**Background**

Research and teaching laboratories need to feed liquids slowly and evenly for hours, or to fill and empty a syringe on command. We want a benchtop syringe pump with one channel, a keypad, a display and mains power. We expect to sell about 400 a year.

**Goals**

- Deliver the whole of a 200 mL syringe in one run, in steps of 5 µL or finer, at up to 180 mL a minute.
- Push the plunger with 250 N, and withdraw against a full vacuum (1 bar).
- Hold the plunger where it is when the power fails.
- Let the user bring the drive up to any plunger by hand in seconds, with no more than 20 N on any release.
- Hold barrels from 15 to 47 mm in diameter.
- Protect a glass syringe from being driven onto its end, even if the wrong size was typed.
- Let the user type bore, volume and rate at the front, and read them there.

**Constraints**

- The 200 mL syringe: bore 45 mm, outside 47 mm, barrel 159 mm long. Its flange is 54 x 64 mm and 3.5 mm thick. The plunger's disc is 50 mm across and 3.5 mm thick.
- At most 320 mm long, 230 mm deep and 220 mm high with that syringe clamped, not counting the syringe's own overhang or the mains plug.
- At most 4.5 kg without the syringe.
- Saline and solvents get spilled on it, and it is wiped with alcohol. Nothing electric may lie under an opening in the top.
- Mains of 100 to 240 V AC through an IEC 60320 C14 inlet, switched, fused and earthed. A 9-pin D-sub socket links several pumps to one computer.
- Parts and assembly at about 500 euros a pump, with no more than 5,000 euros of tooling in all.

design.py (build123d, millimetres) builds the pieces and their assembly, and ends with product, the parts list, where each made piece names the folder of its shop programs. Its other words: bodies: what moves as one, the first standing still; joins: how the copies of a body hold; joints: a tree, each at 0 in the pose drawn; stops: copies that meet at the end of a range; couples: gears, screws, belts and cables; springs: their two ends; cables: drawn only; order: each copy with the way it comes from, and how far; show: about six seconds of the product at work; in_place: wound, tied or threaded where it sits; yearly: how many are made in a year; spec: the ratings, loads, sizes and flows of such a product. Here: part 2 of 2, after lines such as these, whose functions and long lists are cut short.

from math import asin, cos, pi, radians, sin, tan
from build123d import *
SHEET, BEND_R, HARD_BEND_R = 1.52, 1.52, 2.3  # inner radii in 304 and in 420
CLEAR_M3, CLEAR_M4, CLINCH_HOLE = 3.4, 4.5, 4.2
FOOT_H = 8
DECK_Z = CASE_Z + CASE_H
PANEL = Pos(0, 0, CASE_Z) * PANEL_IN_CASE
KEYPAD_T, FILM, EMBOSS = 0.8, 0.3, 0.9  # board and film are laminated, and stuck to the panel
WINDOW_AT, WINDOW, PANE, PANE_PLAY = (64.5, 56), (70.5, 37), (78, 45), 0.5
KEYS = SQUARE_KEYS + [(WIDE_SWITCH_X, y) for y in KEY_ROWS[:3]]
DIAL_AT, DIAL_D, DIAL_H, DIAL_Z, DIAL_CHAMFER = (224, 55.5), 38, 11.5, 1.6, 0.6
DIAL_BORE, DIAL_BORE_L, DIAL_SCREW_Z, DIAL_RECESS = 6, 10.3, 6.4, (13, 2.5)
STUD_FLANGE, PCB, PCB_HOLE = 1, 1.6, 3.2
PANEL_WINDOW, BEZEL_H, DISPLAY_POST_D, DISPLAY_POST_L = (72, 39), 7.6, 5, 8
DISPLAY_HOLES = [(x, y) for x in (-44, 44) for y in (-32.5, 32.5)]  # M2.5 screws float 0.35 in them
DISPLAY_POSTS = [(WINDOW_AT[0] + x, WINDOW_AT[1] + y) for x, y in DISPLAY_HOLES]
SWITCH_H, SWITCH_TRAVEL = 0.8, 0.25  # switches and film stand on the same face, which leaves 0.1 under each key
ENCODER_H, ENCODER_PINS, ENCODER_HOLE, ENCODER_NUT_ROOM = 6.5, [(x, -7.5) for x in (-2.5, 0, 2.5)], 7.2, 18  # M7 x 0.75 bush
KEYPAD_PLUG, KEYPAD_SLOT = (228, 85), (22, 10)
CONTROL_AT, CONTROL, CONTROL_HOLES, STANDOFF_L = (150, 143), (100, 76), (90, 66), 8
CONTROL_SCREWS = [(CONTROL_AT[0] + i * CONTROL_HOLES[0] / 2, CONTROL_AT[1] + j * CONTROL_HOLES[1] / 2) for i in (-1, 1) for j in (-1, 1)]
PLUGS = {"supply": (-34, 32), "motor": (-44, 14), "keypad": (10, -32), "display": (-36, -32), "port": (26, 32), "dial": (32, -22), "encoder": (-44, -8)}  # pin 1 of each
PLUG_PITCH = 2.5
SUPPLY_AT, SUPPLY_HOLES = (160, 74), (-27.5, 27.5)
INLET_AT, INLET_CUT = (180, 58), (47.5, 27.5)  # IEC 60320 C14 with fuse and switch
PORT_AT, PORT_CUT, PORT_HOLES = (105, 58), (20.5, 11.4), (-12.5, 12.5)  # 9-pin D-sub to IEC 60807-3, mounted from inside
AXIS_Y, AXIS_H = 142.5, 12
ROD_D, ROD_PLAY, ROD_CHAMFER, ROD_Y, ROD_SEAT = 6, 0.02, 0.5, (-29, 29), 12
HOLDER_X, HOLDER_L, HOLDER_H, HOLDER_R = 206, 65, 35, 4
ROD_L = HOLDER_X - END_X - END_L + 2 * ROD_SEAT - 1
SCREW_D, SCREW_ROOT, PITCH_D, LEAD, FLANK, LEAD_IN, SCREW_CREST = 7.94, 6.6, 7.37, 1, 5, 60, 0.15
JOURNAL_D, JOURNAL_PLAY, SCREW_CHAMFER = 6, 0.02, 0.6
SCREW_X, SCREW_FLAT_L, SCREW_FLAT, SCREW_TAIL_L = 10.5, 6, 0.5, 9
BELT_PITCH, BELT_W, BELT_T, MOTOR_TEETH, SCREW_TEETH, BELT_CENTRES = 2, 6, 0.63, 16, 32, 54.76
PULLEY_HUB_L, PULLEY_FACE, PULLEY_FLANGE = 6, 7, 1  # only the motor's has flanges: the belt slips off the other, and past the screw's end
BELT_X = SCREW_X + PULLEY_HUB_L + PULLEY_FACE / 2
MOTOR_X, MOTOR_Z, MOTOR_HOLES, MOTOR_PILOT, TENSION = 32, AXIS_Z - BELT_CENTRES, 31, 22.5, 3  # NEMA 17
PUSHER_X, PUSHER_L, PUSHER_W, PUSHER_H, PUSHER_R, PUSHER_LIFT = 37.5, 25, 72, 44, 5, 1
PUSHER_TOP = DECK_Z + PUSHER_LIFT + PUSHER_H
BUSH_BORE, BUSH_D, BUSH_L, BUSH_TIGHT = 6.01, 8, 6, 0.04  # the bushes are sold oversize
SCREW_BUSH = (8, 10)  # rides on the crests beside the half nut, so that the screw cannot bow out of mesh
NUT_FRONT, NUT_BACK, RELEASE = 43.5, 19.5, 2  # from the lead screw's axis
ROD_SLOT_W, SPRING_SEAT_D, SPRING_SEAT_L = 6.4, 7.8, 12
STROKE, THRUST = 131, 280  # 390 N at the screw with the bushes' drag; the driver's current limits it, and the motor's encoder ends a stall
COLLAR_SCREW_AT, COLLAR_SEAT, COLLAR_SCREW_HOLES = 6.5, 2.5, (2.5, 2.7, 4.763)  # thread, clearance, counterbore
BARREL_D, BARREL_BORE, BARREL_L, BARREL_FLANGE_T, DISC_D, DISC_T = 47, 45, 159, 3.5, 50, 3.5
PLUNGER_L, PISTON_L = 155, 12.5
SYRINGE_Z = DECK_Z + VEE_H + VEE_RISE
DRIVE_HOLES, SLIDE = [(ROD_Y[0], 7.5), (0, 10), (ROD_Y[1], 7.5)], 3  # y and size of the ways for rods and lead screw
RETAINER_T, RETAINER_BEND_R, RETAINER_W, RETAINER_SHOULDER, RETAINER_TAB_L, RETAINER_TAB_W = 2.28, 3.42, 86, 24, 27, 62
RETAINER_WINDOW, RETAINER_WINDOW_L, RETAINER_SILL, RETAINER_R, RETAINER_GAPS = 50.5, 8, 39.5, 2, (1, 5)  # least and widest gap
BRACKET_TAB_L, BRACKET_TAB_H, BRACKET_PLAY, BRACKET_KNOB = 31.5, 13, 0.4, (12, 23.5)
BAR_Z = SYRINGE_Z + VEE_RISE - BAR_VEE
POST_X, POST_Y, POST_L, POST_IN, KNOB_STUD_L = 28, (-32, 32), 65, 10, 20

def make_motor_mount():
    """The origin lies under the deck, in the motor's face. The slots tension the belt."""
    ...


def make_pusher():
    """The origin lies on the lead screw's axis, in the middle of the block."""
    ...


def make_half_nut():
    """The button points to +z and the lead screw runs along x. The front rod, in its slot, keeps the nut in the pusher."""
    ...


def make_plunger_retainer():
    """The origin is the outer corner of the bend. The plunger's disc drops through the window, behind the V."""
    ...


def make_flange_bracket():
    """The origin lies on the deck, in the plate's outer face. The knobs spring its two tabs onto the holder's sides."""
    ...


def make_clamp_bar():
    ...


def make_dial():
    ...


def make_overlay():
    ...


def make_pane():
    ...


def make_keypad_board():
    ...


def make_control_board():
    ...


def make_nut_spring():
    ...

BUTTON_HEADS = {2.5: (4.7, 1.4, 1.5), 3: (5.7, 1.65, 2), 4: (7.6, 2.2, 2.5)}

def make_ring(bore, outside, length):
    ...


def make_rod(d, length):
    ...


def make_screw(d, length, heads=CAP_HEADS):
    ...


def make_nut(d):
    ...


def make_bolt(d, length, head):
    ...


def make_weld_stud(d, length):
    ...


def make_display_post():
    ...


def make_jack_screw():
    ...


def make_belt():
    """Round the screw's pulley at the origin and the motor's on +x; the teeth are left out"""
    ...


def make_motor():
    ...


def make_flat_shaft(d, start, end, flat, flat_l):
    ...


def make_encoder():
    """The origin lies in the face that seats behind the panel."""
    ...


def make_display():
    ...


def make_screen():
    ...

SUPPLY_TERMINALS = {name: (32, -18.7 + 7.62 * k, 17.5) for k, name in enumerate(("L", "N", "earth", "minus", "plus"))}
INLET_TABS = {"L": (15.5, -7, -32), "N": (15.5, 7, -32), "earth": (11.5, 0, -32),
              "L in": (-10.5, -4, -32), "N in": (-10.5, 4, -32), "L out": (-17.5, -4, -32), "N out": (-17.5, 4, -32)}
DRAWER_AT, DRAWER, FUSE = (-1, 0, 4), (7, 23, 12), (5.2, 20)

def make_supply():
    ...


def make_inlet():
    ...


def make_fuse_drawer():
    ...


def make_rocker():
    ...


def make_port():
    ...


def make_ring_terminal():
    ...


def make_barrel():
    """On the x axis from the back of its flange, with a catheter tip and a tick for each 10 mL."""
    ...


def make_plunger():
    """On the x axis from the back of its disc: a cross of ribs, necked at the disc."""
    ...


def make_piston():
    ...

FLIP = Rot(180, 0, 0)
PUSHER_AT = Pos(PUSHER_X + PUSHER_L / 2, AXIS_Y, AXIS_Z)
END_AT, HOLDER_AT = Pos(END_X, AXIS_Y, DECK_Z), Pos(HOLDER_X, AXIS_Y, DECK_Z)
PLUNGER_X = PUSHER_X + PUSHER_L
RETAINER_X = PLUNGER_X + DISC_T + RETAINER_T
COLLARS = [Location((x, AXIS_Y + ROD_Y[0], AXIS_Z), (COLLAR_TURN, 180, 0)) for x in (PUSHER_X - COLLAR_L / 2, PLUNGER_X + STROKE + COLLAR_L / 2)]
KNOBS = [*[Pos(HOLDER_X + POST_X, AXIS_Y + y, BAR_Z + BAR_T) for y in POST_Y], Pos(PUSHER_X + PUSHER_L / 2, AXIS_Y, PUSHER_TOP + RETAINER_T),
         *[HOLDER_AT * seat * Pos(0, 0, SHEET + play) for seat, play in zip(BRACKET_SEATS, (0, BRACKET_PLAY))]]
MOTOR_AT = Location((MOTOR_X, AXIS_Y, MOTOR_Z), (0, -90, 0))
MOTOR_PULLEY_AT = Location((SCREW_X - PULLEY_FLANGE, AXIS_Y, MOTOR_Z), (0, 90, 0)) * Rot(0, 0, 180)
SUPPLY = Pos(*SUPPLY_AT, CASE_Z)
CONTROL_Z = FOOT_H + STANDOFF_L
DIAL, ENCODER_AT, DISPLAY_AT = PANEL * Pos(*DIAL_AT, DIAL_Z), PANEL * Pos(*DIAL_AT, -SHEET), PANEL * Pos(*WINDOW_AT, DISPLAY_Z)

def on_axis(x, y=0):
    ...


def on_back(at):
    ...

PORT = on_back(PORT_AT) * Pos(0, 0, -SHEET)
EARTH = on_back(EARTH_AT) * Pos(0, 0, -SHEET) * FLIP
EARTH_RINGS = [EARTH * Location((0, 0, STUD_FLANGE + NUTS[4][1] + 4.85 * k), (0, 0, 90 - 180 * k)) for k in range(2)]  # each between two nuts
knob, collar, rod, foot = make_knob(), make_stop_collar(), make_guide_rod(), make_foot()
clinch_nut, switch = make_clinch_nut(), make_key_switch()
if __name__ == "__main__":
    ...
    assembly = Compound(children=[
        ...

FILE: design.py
        *[at * Location((flat + 4, 0, PULLEY_HUB_L / 2), (0, 90, 0)) * make_rod(3, 4) for at, flat in ((on_axis(SCREW_X), JOURNAL_D / 2 - SCREW_FLAT), (MOTOR_PULLEY_AT, 2))],  # Pulley set screw
        on_axis(BELT_X) * make_belt(),  # Belt-1
        Pos(MOTOR_X, AXIS_Y, DECK_Z - SHEET) * make_motor_mount(),  # Motor mount-1
        MOTOR_AT * make_motor(),  # Motor-1
        MOTOR_AT * make_flat_shaft(5, -6.8, 24, 4.5, 15),  # Motor shaft-1

        *[MOTOR_AT * Pos(MOTOR_HOLES / 2, side * MOTOR_HOLES / 2, SHEET) * make_screw(3, 5) for side in (-1, 1)],  # Motor screw
        *[MOTOR_AT * Pos(-MOTOR_HOLES / 2, side * MOTOR_HOLES / 2, SHEET) * make_bolt(3, 5, 2) for side in (-1, 1)],  # Motor bolt
        PUSHER_AT * make_pusher(),  # Pusher-1
        *[on_axis(x, y) * make_ring(BUSH_BORE, BUSH_D + BUSH_TIGHT, BUSH_L) for x in (PUSHER_X, PLUNGER_X - BUSH_L) for y in ROD_Y],  # Bush
        on_axis(PUSHER_X) * make_ring(SCREW_BUSH[0], SCREW_BUSH[1] + BUSH_TIGHT, BUSH_L),  # Screw bush-1
        PUSHER_AT * Rot(90, 0, 0) * make_half_nut(),  # Half nut-1
        PUSHER_AT * Location((0, NUT_BACK + RELEASE, 0), (90, 0, 0)) * make_nut_spring(),  # Nut spring-1
        *[at * collar for at in COLLARS],  # Stop collar
        *[at * Pos(0, -COLLAR_SCREW_AT, -COLLAR_SEAT) * FLIP * make_screw(2.5, 8) for at in COLLARS],  # Collar screw
        Pos(RETAINER_X, AXIS_Y, PUSHER_TOP + RETAINER_T) * make_plunger_retainer(),  # Plunger retainer-1
        HOLDER_AT * Pos(-BARREL_FLANGE_T - SHEET, BRACKET_PLAY / 2, 0) * make_flange_bracket(),  # Flange bracket-1
        Pos(HOLDER_X + POST_X, AXIS_Y, BAR_Z) * make_clamp_bar(),  # Clamp bar-1
        *[HOLDER_AT * Pos(POST_X, y, HOLDER_H - POST_IN + POST_L) * make_rod(4, POST_L) for y in POST_Y],  # Clamp post
        *[at * knob for at in KNOBS],  # Knob
        *[at * Pos(0, 0, KNOB_STUD_L / 2) * make_rod(4, KNOB_STUD_L) for at in KNOBS[2:]],  # Knob stud
        Pos(HOLDER_X - BARREL_FLANGE_T, AXIS_Y, SYRINGE_Z) * make_barrel(),  # Syringe barrel-1
        Pos(PLUNGER_X, AXIS_Y, SYRINGE_Z) * make_plunger(),  # Syringe plunger-1
        Location((PLUNGER_X + PLUNGER_L, AXIS_Y, SYRINGE_Z), (0, 90, 0)) * make_piston(),  # Syringe piston-1
        PANEL * make_keypad_board(),  # Keypad board-1
        *[PANEL * Pos(*at, KEYPAD_T) * switch for at in KEYS],  # Key switch
        *[PANEL * Pos(*at, KEYPAD_T + SWITCH_H) * make_rod(3.9, 0.4) for at in KEYS],  # Key button
        PANEL * Pos(*WINDOW_AT, 0) * make_pane(),  # Pane-1
        PANEL * Pos(0, 0, KEYPAD_T) * make_overlay(),  # Overlay-1
        *[PANEL * Pos(*at, -SHEET) * FLIP * make_display_post() for at in DISPLAY_POSTS],  # Display post
        DISPLAY_AT * make_display(),  # Display-1
        DISPLAY_AT * make_screen(),  # Screen-1
        *[DISPLAY_AT * Pos(*at, -PCB) * FLIP * make_screw(2.5, 5, BUTTON_HEADS) for at in DISPLAY_HOLES],  # Display screw
        ENCODER_AT * make_encoder(),  # Encoder-1
        ENCODER_AT * make_flat_shaft(DIAL_BORE, -2.9, 12, 4.5, 6),  # Encoder shaft-1
        PANEL * Pos(*DIAL_AT, 0) * make_nut(7),  # Encoder nut-1
        DIAL * make_dial(),  # Dial-1
        DIAL * Location((1.5 + 12, 0, DIAL_SCREW_Z), (0, 90, 0)) * make_rod(4, 12),  # Dial set screw-1
        *[Pos(*at, FOOT_H) * make_ring(3, CLINCH_HOLE, STANDOFF_L) for at in CONTROL_SCREWS],  # Standoff
        Pos(*CONTROL_AT, CONTROL_Z) * make_control_board(),  # Control board-1
        *[Pos(*at, CONTROL_Z + PCB) * make_screw(3, 6, BUTTON_HEADS) for at in CONTROL_SCREWS],  # Board screw
        SUPPLY * make_supply(),  # Power supply-1
        *[SUPPLY * Pos(x, 0, -SHEET) * FLIP * make_screw(3, 4, BUTTON_HEADS) for x in SUPPLY_HOLES],  # Supply screw
        on_back(INLET_AT) * make_inlet(),  # Mains inlet-1
        on_back(INLET_AT) * Location((-14, 0, 2), (-9, 0, 0)) * make_rocker(),  # Mains rocker-1
        on_back(INLET_AT) * Pos(DRAWER_AT) * make_fuse_drawer(),  # Fuse drawer-1
        on_back(INLET_AT) * Pos(DRAWER_AT) * Location((0, -FUSE[1] / 2, -DRAWER[2] / 2), (90, 0, 0)) * make_rod(*FUSE),  # Fuse-1
        PORT * Rot(0, 0, 180) * make_port(),  # Signal port-1
        *[PORT * Pos(x, 0, SHEET) * make_jack_screw() for x in PORT_HOLES],  # Jack screw
        EARTH * make_weld_stud(4, 16),  # Earth stud-1
        *[at * make_ring_terminal() for at in EARTH_RINGS],  # Earth terminal
        *[at * Pos(0, 0, 0.75) * make_ring(4.1, 7.6, 0.9) for at in EARTH_RINGS],  # Earth washer
        *[at * Pos(0, 0, 1.65) * make_nut(4) for at in EARTH_RINGS],  # Earth nut
        EARTH * Pos(0, 0, STUD_FLANGE) * make_nut(4),  # Earth nut-3
    ])

X, Y, Z, NORMAL = Vector(1, 0, 0), Vector(0, 1, 0), Vector(0, 0, 1), Plane(PANEL).z_dir
STAINLESS, HARD_STAINLESS, ALUMINIUM = "stainless steel 304", "stainless steel 420", "aluminium 6061-T6"
MOTOR = "hybrid stepper motor NEMA 17, 40 long, 1.8 degrees, 1.7 A, 0.42 N m, with optical encoder of 200 lines, 5 V"
INLET = "IEC appliance inlet with switch and fuse holder, C14, 10 A, snap-in, 1.5 mm"
DISPLAY, SWITCH = "graphic LCD module 128 x 64 dots, ST7920, 93 x 70, holes 3.2, 5 V", "metal dome switch 5.2 x 5.2 without stem, 0.8 high, surface mount, 1.6 N, 12 V 50 mA"
ENCODER, SYRINGE = "incremental panel encoder EC11, 20 detents, flatted shaft 6 x 12, solder lugs, 5 V", "disposable syringe 200 mL, catheter tip"
MOTOR_PER_MM = 360 * SCREW_TEETH / MOTOR_TEETH / LEAD
EVERY_KEY = range(1, len(KEYS) + 1)
KNOB_JOINTS = [("front knob", "frame", 21), ("rear knob", "frame", 21), ("retainer knob", "pusher", 15), ("front bracket knob", "frame", 15), ("rear bracket knob", "frame", 15)]  # turns to come off


def copies(name, last, first=1):
    return [f"{name}-{k}" for k in range(first, last + 1)]


def point(place, *at):
    return (place * Pos(*at)).position


def made(name, material, finish, **more):
    return {name: {"folder": name.lower().replace(" ", "_"), "material": material, "finish": finish, **more}}


def bought(name, material, finish, grams, **more):
    return {"bought": name, "material": material, "finish": finish, "grams": grams, **more}


def thread(male, d, pitch, start, end):
    return {"male": male, "d": d, "pitch": pitch, "from": start, "to": end}


def joint(name, kind, on, moves, at, axis, **more):
    return {"name": name, "type": kind, "on": on, "moves": moves, "at": at, "axis": axis, **more}


def put(names, way, travel, **more):
    return {"put": names if isinstance(names, list) else [names], "from": way, "travel": travel, **more}

def cable(d, colour, start, leaves, end, arrives):
    return {"d": d, "finish": f"{colour} plastic", "through": [["frame", start, leaves], ["frame", end, arrives]]}


def plug(name, pin):
    """A pad of one of the control board's plugs."""
    return point(Pos(*CONTROL_AT, CONTROL_Z + PCB), PLUGS[name][0] + (pin - 1) * PLUG_PITCH, PLUGS[name][1], 0)


def tab(name):
    return point(on_back(INLET_AT), *INLET_TABS[name])


def terminal(name):
    return point(SUPPLY, *SUPPLY_TERMINALS[name])


product = {
    "name": "Syringe pump",
    "yearly": 400,
    "pieces": {
        **made("Shell", STAINLESS, "brushed stainless steel"),
        **made("Left side", STAINLESS, "brushed stainless steel"),
        **made("Right side", STAINLESS, "brushed stainless steel"),
        **made("Base", STAINLESS, "stainless steel"),
        **made("Motor mount", STAINLESS, "stainless steel"),
        **made("Bearing plate", STAINLESS, "stainless steel"),
        **made("Plunger retainer", HARD_STAINLESS, "stainless steel"),
        **made("Flange bracket", HARD_STAINLESS, "stainless steel"),
        **made("End block", ALUMINIUM, "black anodised"),
        **made("Holder", ALUMINIUM, "black anodised"),
        **made("Pusher", ALUMINIUM, "black anodised"),
        **made("Clamp bar", ALUMINIUM, "black anodised"),
        **made("Knob", ALUMINIUM, "black anodised"),
        **made("Dial", ALUMINIUM, "black anodised"),
        **made("Stop collar", ALUMINIUM, "aluminium"),
        **made("Lead screw", "stainless steel 303", "blackened steel"),
        **made("Half nut", "brass C360", "brass"),
        **made("Nut spring", "spring steel", "spring steel"),
        **made("Overlay", "PET", "#3c4448 plastic", flexible=True),
        **made("Pane", "PC", "clear"),
        **made("Keypad board", "FR4", "black"),
        **made("Control board", "FR4", "green"),
        "Clinch nut": {"bought": "CLINCH M3"},  # nuts and standoffs of the hardened kind, for stainless sheet
        "Standoff": {"bought": "STANDOFF M3x8"},
        "Base screw": {"bought": "ISO7380 M3x6"},
        "Foot screw": {"bought": "ISO7380 M3x6"},
        "Board screw": {"bought": "ISO7380 M3x6"},
        "Supply screw": {"bought": "ISO7380 M3x4"},
        "Display screw": {"bought": "ISO7380 M2.5x5"},
        "Bearing screw": {"bought": "ISO7380 M4x10"},
        "Block screw": {"bought": "ISO4762 M4x12"},
        "Motor screw": {"bought": "ISO4762 M3x5"},  # the motor's screws and all set screws are thread-locked
        "Motor bolt": {"bought": "ISO4017 M3x5"},  # takes a spanner from the open underside while the belt is drawn tight
        "Collar screw": {"bought": "ISO4762 M2.5x8", "finish": "blackened steel"},
        "Rod set screw": {"bought": "ISO4026 M4x8"},
        "Pulley set screw": {"bought": "ISO4026 M3x4"},
        "Dial set screw": {"bought": "ISO4026 M4x12", "finish": "blackened steel"},
        "Clamp post": {"bought": f"ROD M4x{POST_L}", "finish": "stainless steel"},  # class A4-80
        "Knob stud": {"bought": f"ROD M4x{KNOB_STUD_L}", "finish": "stainless steel"},
        "Lock nut": {"bought": "ISO7040 M6"},
        "Earth nut": {"bought": "ISO4032 M4"},
        "Earth washer": bought("spring lock washer M4, DIN 127 B, 4.1 x 7.6 x 0.9", "zinc steel", "zinc steel", 0.2),
        **{f"End bearing {ring}": {"bought": "BEARING 686"} for ring in ("inner", "outer")},
        **{f"Thrust bearing {ring}": {"bought": "BEARING 626"} for ring in ("inner", "outer")},
        "Guide rod": bought(f"linear shaft {ROD_D} f7 x {ROD_L}, stainless, hardened and ground, ends chamfered", HARD_STAINLESS, "ground stainless steel", 43),
        "Bush": bought("wrapped composite bush 6 x 8 x 6", "mild steel strip with sintered bronze and PTFE lining", "tin-plated steel", 1),
        "Screw bush": bought("sintered bronze bush 8 x 10 x 6", "sintered bronze", "bronze", 1.2),
        "Foot": bought("screw-on rubber foot 15 x 8 with steel insert", "rubber", "black rubber", 1.6),
        "Display post": bought("tapped weld stud 5 x 8, thread M2.5, stainless A2", STAINLESS, "stainless steel", 1.1, threads=[thread(False, 2.5, 0.45, (0, 0, DISPLAY_POST_L), (0, 0, DISPLAY_POST_L - 5))]),
        "Earth stud": bought("weld stud M4 x 16, ISO 13918 PT, stainless A2", STAINLESS, "stainless steel", 1.6, threads=[thread(True, 4, 0.7, (0, 0, STUD_FLANGE), (0, 0, 16))]),
        "Earth terminal": bought("insulated ring terminal M4 for 1 mm2", "copper", "tin", 0.6),
        "Jack screw": bought("D-sub jack screw M3 x 7", "brass", "nickel", 0.9, threads=[thread(True, 3, 0.5, (0, 0, 0), (0, 0, -7))]),
        "Screw pulley": bought("timing pulley GT2 without flanges, 32 teeth, 6 mm belt, bore 6", "aluminium 6061", "aluminium", 8, threads=[thread(False, 3, 0.5, (3, 0, 3), (8, 0, 3))]),
        "Motor pulley": bought("timing pulley GT2, 16 teeth, 6 mm belt, bore 5", "aluminium 6061", "aluminium", 3.3, threads=[thread(False, 3, 0.5, (2.5, 0, 3), (6.5, 0, 3))]),
        "Belt": bought("timing belt round-tooth 2 mm, 6 wide, endless, 158 long, 79 teeth", "rubber", "black rubber", 1.2, flexible=True),
        "Motor": bought(MOTOR, "laminated steel", "black paint", 296, threads=[thread(False, 3, 0.5, at.position, point(at, 0, 0, -4.5)) for at in GridLocations(MOTOR_HOLES, MOTOR_HOLES, 2, 2)]),
        "Motor shaft": bought(MOTOR, "stainless steel 303", "ground steel", 4),
        "Display": bought(DISPLAY, "glass-filled epoxy board", "black", 33),
        "Screen": bought(DISPLAY, "glass", "#2a3080 plastic, lit", 36),
        "Key switch": bought(SWITCH, "PA6", "black plastic", 0.03),
        "Key button": bought(SWITCH, "PET", "grey plastic", 0.007),
        "Encoder": bought(ENCODER, "PBT-GF30", "green plastic", 4.5, threads=[thread(True, 7, 0.75, (0, 0, 0.5), (0, 0, 5))]),
        "Encoder nut": bought("thin panel nut M7x0.75, hexagon 10, 2 thick, brass", "brass", "nickel", 0.8, threads=[thread(False, 7, 0.75, (0, 0, 0), (0, 0, 2))]),
        "Encoder shaft": bought(ENCODER, "aluminium", "aluminium", 1.2),
        "Power supply": bought("enclosed power supply 24 V 25 W, 1.1 A, 78 x 51 x 28", "aluminium", "aluminium", 170, threads=[thread(False, 3, 0.5, (x, 0, 0), (x, 0, 3)) for x in SUPPLY_HOLES]),
        "Mains inlet": bought(INLET, "PA6", "black plastic", 27),
        "Mains rocker": bought(INLET, "PC", "red plastic", 1.5),
        "Fuse drawer": bought(INLET, "PA6", "black plastic", 1.2),
        "Fuse": bought("glass fuse 5 x 20, 1 A slow, 250 V", "glass", "clear", 0.8),
        "Signal port": bought("D-sub socket, 9 pins, solder cups, with clinched M3 nuts", "zinc steel", "zinc steel", 6.5, threads=[thread(False, 3, 0.5, (x, 0, 0), (x, 0, -3.5)) for x in PORT_HOLES]),
        "Syringe barrel": bought(SYRINGE, "PP", "clear", 38, prop=True),
        "Syringe plunger": bought(SYRINGE, "PP", "#e6e8e6 plastic", 26, prop=True),
        "Syringe piston": bought(SYRINGE, "rubber", "black rubber", 10, prop=True),
    },
    "bodies": {
        "frame": ["Shell-1"],
        "rotor": ["Motor shaft-1", "Motor pulley-1", "Pulley set screw-2"],
        "spindle": ["Lead screw-1", "Screw pulley-1", "Pulley set screw-1", "End bearing inner-1", "Thrust bearing inner-1", "Lock nut-1"],
        "pusher": ["Pusher-1", *copies("Bush", 4), "Screw bush-1", "Nut spring-1", "Knob stud-1", "Syringe plunger-1", "Syringe piston-1"],  # the retainer traps the plunger
        "half nut": ["Half nut-1"],
        "retainer": ["Plunger retainer-1"],
        "bracket": ["Flange bracket-1"],
        "clamp bar": ["Clamp bar-1"],
        "front knob": ["Knob-1"],
        "rear knob": ["Knob-2"],
        "retainer knob": ["Knob-3"],
        "front bracket knob": ["Knob-4"],
        "rear bracket knob": ["Knob-5"],
        "left collar": ["Stop collar-1", "Collar screw-1"],
        "right collar": ["Stop collar-2", "Collar screw-2"],
        "dial": ["Dial-1", "Dial set screw-1", "Encoder shaft-1"],
        "rocker": ["Mains rocker-1"],
        "drawer": ["Fuse drawer-1", "Fuse-1"],  # the drawer's clips hold the fuse
        **{f"key {k}": [f"Key button-{k}"] for k in EVERY_KEY},
    },
    "joins": [
        *[[name, "Shell-1", "weld"] for name in ("Left side-1", "Right side-1")],  # laser welded and dressed
        *[[name, "Shell-1", "weld"] for name in copies("Display post", 4) + ["Earth stud-1"]],  # capacitor discharge; the posts through a template set on their engraved rings
        *[[name, "Left side-1", "press"] for name in copies("Clinch nut", 3)],
        *[[name, "Right side-1", "press"] for name in copies("Clinch nut", 6, 4)],
        *[[name, "Base-1", "press"] for name in copies("Clinch nut", 10, 7) + copies("Standoff", 4)],
        *[[name, "Pusher-1", "press"] for name in copies("Bush", 4) + ["Screw bush-1"]],
        ["End bearing inner-1", "Lead screw-1", "press"],
        ["Mains inlet-1", "Shell-1", "snap"],
        *[[name, other, "glue"] for name in ("Keypad board-1", "Pane-1") for other in ("Shell-1", "Overlay-1")],  # acrylic transfer tape, which also insulates the board
        *[[name, "Keypad board-1", "solder"] for name in copies("Key switch", len(KEYS))],
    ],
    "joints": [
        joint("motor", "hinge", "frame", "rotor", MOTOR_AT.position, -X, range=[0, STROKE * MOTOR_PER_MM]),
        joint("lead screw", "hinge", "frame", "spindle", PUSHER_AT.position, -X),
        joint("feed", "slide", "frame", "pusher", PUSHER_AT.position, X, range=[0, STROKE]),
        joint("release", "slide", "pusher", "half nut", PUSHER_AT.position, Y, range=[0, RELEASE]),
        *[joint(name, "screw", on, name, at.position, Plane(at).z_dir, pitch=0.7, range=[0, turns * 360], comes_out=True)
          for (name, on, turns), at in zip(KNOB_JOINTS, KNOBS)],
        # Without this syringe, bar and knobs go 35 further down, to a barrel of 16.5; turned over, the bar's ridge holds thinner ones.
        # The knobs press the bar onto the barrel, and set free it drops there
        joint("clamp", "slide", "frame", "clamp bar", KNOBS[0].position, Z, range=[0, 14.7], after={"front knob": 21 * 360, "rear knob": 21 * 360}, holds_by="hand"),
        # On a thinner disc or flange, the retainer closes to its least gap and the bracket to 1.5
        joint("retainer", "slide", "pusher", "retainer", KNOBS[2].position, X, range=[0, RETAINER_GAPS[1] - DISC_T], after={"retainer knob": 180}, holds_by=["Knob-3", "Plunger retainer-1"]),
        joint("bracket", "slide", "frame", "bracket", KNOBS[3].position, -X, range=[0, SLIDE],
              after={"front bracket knob": 180, "rear bracket knob": 180, "right collar": 10}, holds_by=["Knob-4", "Flange bracket-1"]),
        joint("left collar", "slide", "frame", "left collar", COLLARS[0].position, X, range=[-0.5, STROKE], after={"motor": STROKE * MOTOR_PER_MM}, holds_by=["Stop collar-1", "Guide rod-1"]),
        joint("right collar", "slide", "frame", "right collar", COLLARS[1].position, -X, range=[-0.45, STROKE], holds_by=["Stop collar-2", "Guide rod-1"]),
        joint("dial", "hinge", "frame", "dial", DIAL.position, NORMAL),
        joint("mains switch", "hinge", "frame", "rocker", point(on_back(INLET_AT), -14, 0, 2), X, range=[0, 18], holds_by=["Mains rocker-1", "Mains inlet-1"]),
        joint("fuse drawer", "slide", "frame", "drawer", point(on_back(INLET_AT), *DRAWER_AT), Y, range=[0, DRAWER[2]], comes_out=True, holds_by=["Fuse drawer-1", "Mains inlet-1"]),
        *[joint(f"key {k}", "slide", "frame", f"key {k}", point(PANEL, *KEYS[k - 1], 0), -NORMAL, range=[0, SWITCH_TRAVEL]) for k in EVERY_KEY],
    ],
    "stops": [
        {"joint": "feed", "at": 0, "between": ["Pusher-1", "Stop collar-1"]},
        {"joint": "feed", "at": STROKE, "between": ["Pusher-1", "Stop collar-2"]},
        {"joint": "release", "at": RELEASE, "between": ["Half nut-1", "Pusher-1"]},
    ],
    "couples": [
        {"follows": "lead screw", "drive": "motor", "ratio": MOTOR_TEETH / SCREW_TEETH, "between": ["Screw pulley-1", "Motor pulley-1"], "belt": "Belt-1"},
        {"follows": "feed", "drive": "lead screw", "ratio": LEAD / 360, "between": ["Half nut-1", "Lead screw-1"]},
    ],
    "springs": [{"copy": "Nut spring-1", "from": ["pusher", point(PUSHER_AT, 0, NUT_BACK + RELEASE, 0)], "to": ["half nut", point(PUSHER_AT, 0, NUT_BACK - SPRING_SEAT_L, 0)]}],
    "cables": [  # they end in sleeved tabs and plugs, with slack to lay the base beside the case
        cable(2, "brown", tab("L"), -Y, tab("L in"), Y),
        cable(2, "blue", tab("N"), -Y, tab("N in"), Y),
        cable(2, "brown", tab("L out"), -Y, terminal("L"), -Z),
        cable(2, "blue", tab("N out"), -Y, terminal("N"), -Z),
        cable(2, "green", tab("earth"), -Y, point(EARTH_RINGS[0], 17, 0, 1.65), -Plane(EARTH_RINGS[0]).x_dir),
        cable(2, "green", point(EARTH_RINGS[1], 17, 0, 1.65), Plane(EARTH_RINGS[1]).x_dir, terminal("earth"), -Z),
        cable(1.6, "red", terminal("plus"), Z, plug("supply", 1), -Z),
        cable(1.6, "black", terminal("minus"), Z, plug("supply", 2), -Z),
        *[cable(1.2, colour, point(MOTOR_AT, 1.5 * k - 3.75, -24, -35), -Y, plug("motor", k), -Z) for k, colour in enumerate(("black", "green", "red", "blue"), 1)],
        cable(3, "grey", point(MOTOR_AT, 0, -20, -47), -Y, plug("encoder", 1), -Z),  # 4 cores, drawn as one to pin 1
        cable(4, "grey", point(PANEL, *KEYPAD_PLUG, -4), -NORMAL, plug("keypad", 1), -Z),  # 10 cores
        *[cable(1, "grey", point(ENCODER_AT, *at, -ENCODER_H - 3.5), -NORMAL, plug("dial", k), -Z) for k, at in enumerate(ENCODER_PINS, 1)],
        cable(4, "grey", point(DISPLAY_AT, -12, 32.5, -PCB - 8), -NORMAL, plug("display", 1), -Z),  # 11 cores
        cable(3, "grey", point(PORT, 0, 0, -7), -Y, plug("port", 1), -Z),  # 4 cores
    ],
    "order": [
        {"put": ["Shell-1"]},
        put(copies("Display post", 4), -NORMAL, 20),
        put("Earth stud-1", -Y, 20),
        {"group": "left", "steps": [{"put": ["Left side-1"]}, put(copies("Clinch nut", 3), Z, 5)]},
        put("@left", -X, 30),
        {"group": "right", "steps": [{"put": ["Right side-1"]}, put(copies("Clinch nut", 6, 4), Z, 5)]},
        put("@right", X, 30),
        {"group": "pusher", "steps": [
            {"put": ["Pusher-1"]}, put([*copies("Bush", 2), "Screw bush-1"], -X, 10), put(copies("Bush", 4, 3), X, 10), put("Nut spring-1", -Y, 65), put("Half nut-1", -Y, 65)]},
        *[{"group": f"collar {k}", "steps": [{"put": [f"Stop collar-{k}"]}, put(f"Collar screw-{k}", -Plane(COLLARS[0]).z_dir, 18)]} for k in (1, 2)],
        {"group": "spindle", "steps": [{"put": ["Lead screw-1"]}, put(["Thrust bearing inner-1", "Thrust bearing outer-1"], X, 20), put("Lock nut-1", X, 15)]},
        {"group": "slide", "steps": [
            {"put": ["Holder-1"]}, put("@spindle", -X, 25), put("Bearing plate-1", -X, 205), put(copies("Bearing screw", 2), -X, 15),
            put(copies("Guide rod", 2), -X, 15), put(copies("Rod set screw", 4, 3), -Z, 12), put("Flange bracket-1", -X, 235), put("@collar 2", -X, 190),
            put("@pusher", -X, 60, aside={"Half nut-1": [0, RELEASE, 0]}), put("@collar 1", -X, 25), put(["End bearing inner-1", "End bearing outer-1"], -X, 25)]},
        {"group": "pulley", "steps": [{"put": ["Screw pulley-1"]}, {"put": ["Belt-1"], "in_place": "threaded"}]},  # hung on this pulley, and looped over the motor's later
        {"group": "drive", "steps": [
            {"put": ["End block-1"]}, put("@pulley", -Z, 30), put("@slide", X, 30), put("Pulley set screw-1", -Z, 12), put(copies("Rod set screw", 2), -Z, 12)]},
        put("@drive", Z, 60),
        put(copies("Block screw", 6, 3), -Z, 90),
        {"put": ["Motor mount-1"], "path": [-Z * 50, X * 20, -Z * 60]},
        put(copies("Block screw", 2), -Z, 90),
        {"group": "motor", "steps": [{"put": ["Motor-1", "Motor shaft-1"]}, put("Motor pulley-1", -X, 20), put("Pulley set screw-2", Z, 8)]},
        {"put": ["@motor"], "path": [X * 30, -Z * 80]},
        put(copies("Motor screw", 2) + copies("Motor bolt", 2), -X, 8),
        {"group": "keypad", "steps": [
            {"put": ["Keypad board-1"]}, *[put([f"Key switch-{k}", f"Key button-{k}"], NORMAL, 6) for k in EVERY_KEY], put("Overlay-1", NORMAL, 6), put("Pane-1", -NORMAL, 6)]},
        put("@keypad", NORMAL, 15),
        {"put": ["Display-1", "Screen-1"], "path": [-NORMAL * 10, -Z * 75]},
        put(copies("Display screw", 4), -NORMAL, 10),
        put(["Encoder-1", "Encoder shaft-1"], -NORMAL, 15),
        put("Encoder nut-1", NORMAL, 15),
        put("Dial-1", NORMAL, 15),
        put("Dial set screw-1", X, 20),
        put(["Mains inlet-1", "Mains rocker-1"], Y, 40),
        {"group": "fuse", "steps": [{"put": ["Fuse drawer-1"]}, put("Fuse-1", X, 10)]},
        put("@fuse", Y, 15),
        put("Signal port-1", -Y, 12),
        put(copies("Jack screw", 2), Y, 12),
        put("Earth nut-3", -Y, 20),
        *[put(f"Earth {name}-{k}", -Y, 15) for k in (1, 2) for name in ("terminal", "washer", "nut")],
        {"group": "base", "steps": [
            {"put": ["Base-1"]}, put(copies("Clinch nut", 10, 7), Z, 5), put(copies("Standoff", 4), -Z, 12), put("Control board-1", Z, 10), put(copies("Board screw", 4), Z, 10),
            put("Power supply-1", Z, 10), put(copies("Supply screw", 2), -Z, 10), put(copies("Foot", 4), -Z, 10), put(copies("Foot screw", 4), -Z, 15)]},
        put("@base", -Z, 40),
        put(copies("Base screw", 6), -Z, 10),
        put("Plunger retainer-1", Z, 50),
        put([*copies("Clamp post", 2), "Knob stud-1"], Z, 15),  # posts and studs are thread-locked
        put("Knob-3", Z, 15),
        *[put(name, way, 15) for name, way in (("Knob stud-2", -Y), ("Knob-4", -Y), ("Knob stud-3", Y), ("Knob-5", Y))],
        {"group": "syringe", "steps": [{"put": ["Syringe barrel-1", "Syringe plunger-1", "Syringe piston-1"]}]},
        put("@syringe", Z, 75),
        put("Clamp bar-1", Z, 25),
        put(copies("Knob", 2), Z, 15),
    ],
    "show": [
        {"light": True, "seconds": 0.5},
        {"move": {"dial": 120}, "seconds": 1},
        {"move": {"motor": 120 * MOTOR_PER_MM}, "seconds": 4.5, "steady": True},
    ],
    "spec": {
        "volts": 230, "watts": 25,
        "work": [{"drive": "motor", "by": "motor", "out": "feed", "travel": STROKE, "newtons": THRUST, "rated": 210}],  # half the holding torque
        "loads": [{"joint": "feed", "newtons": THRUST}],
        "mates": [["Motor mount-1", "NEMA 17"]],
        "flows": [{"of": "water", "bar": 2, "in": [PLUNGER_X + PLUNGER_L + PISTON_L + 2, AXIS_Y, SYRINGE_Z], "out": [HOLDER_X + BARREL_L + 32, AXIS_Y, SYRINGE_Z], "bore": 2.5}],
    },
}
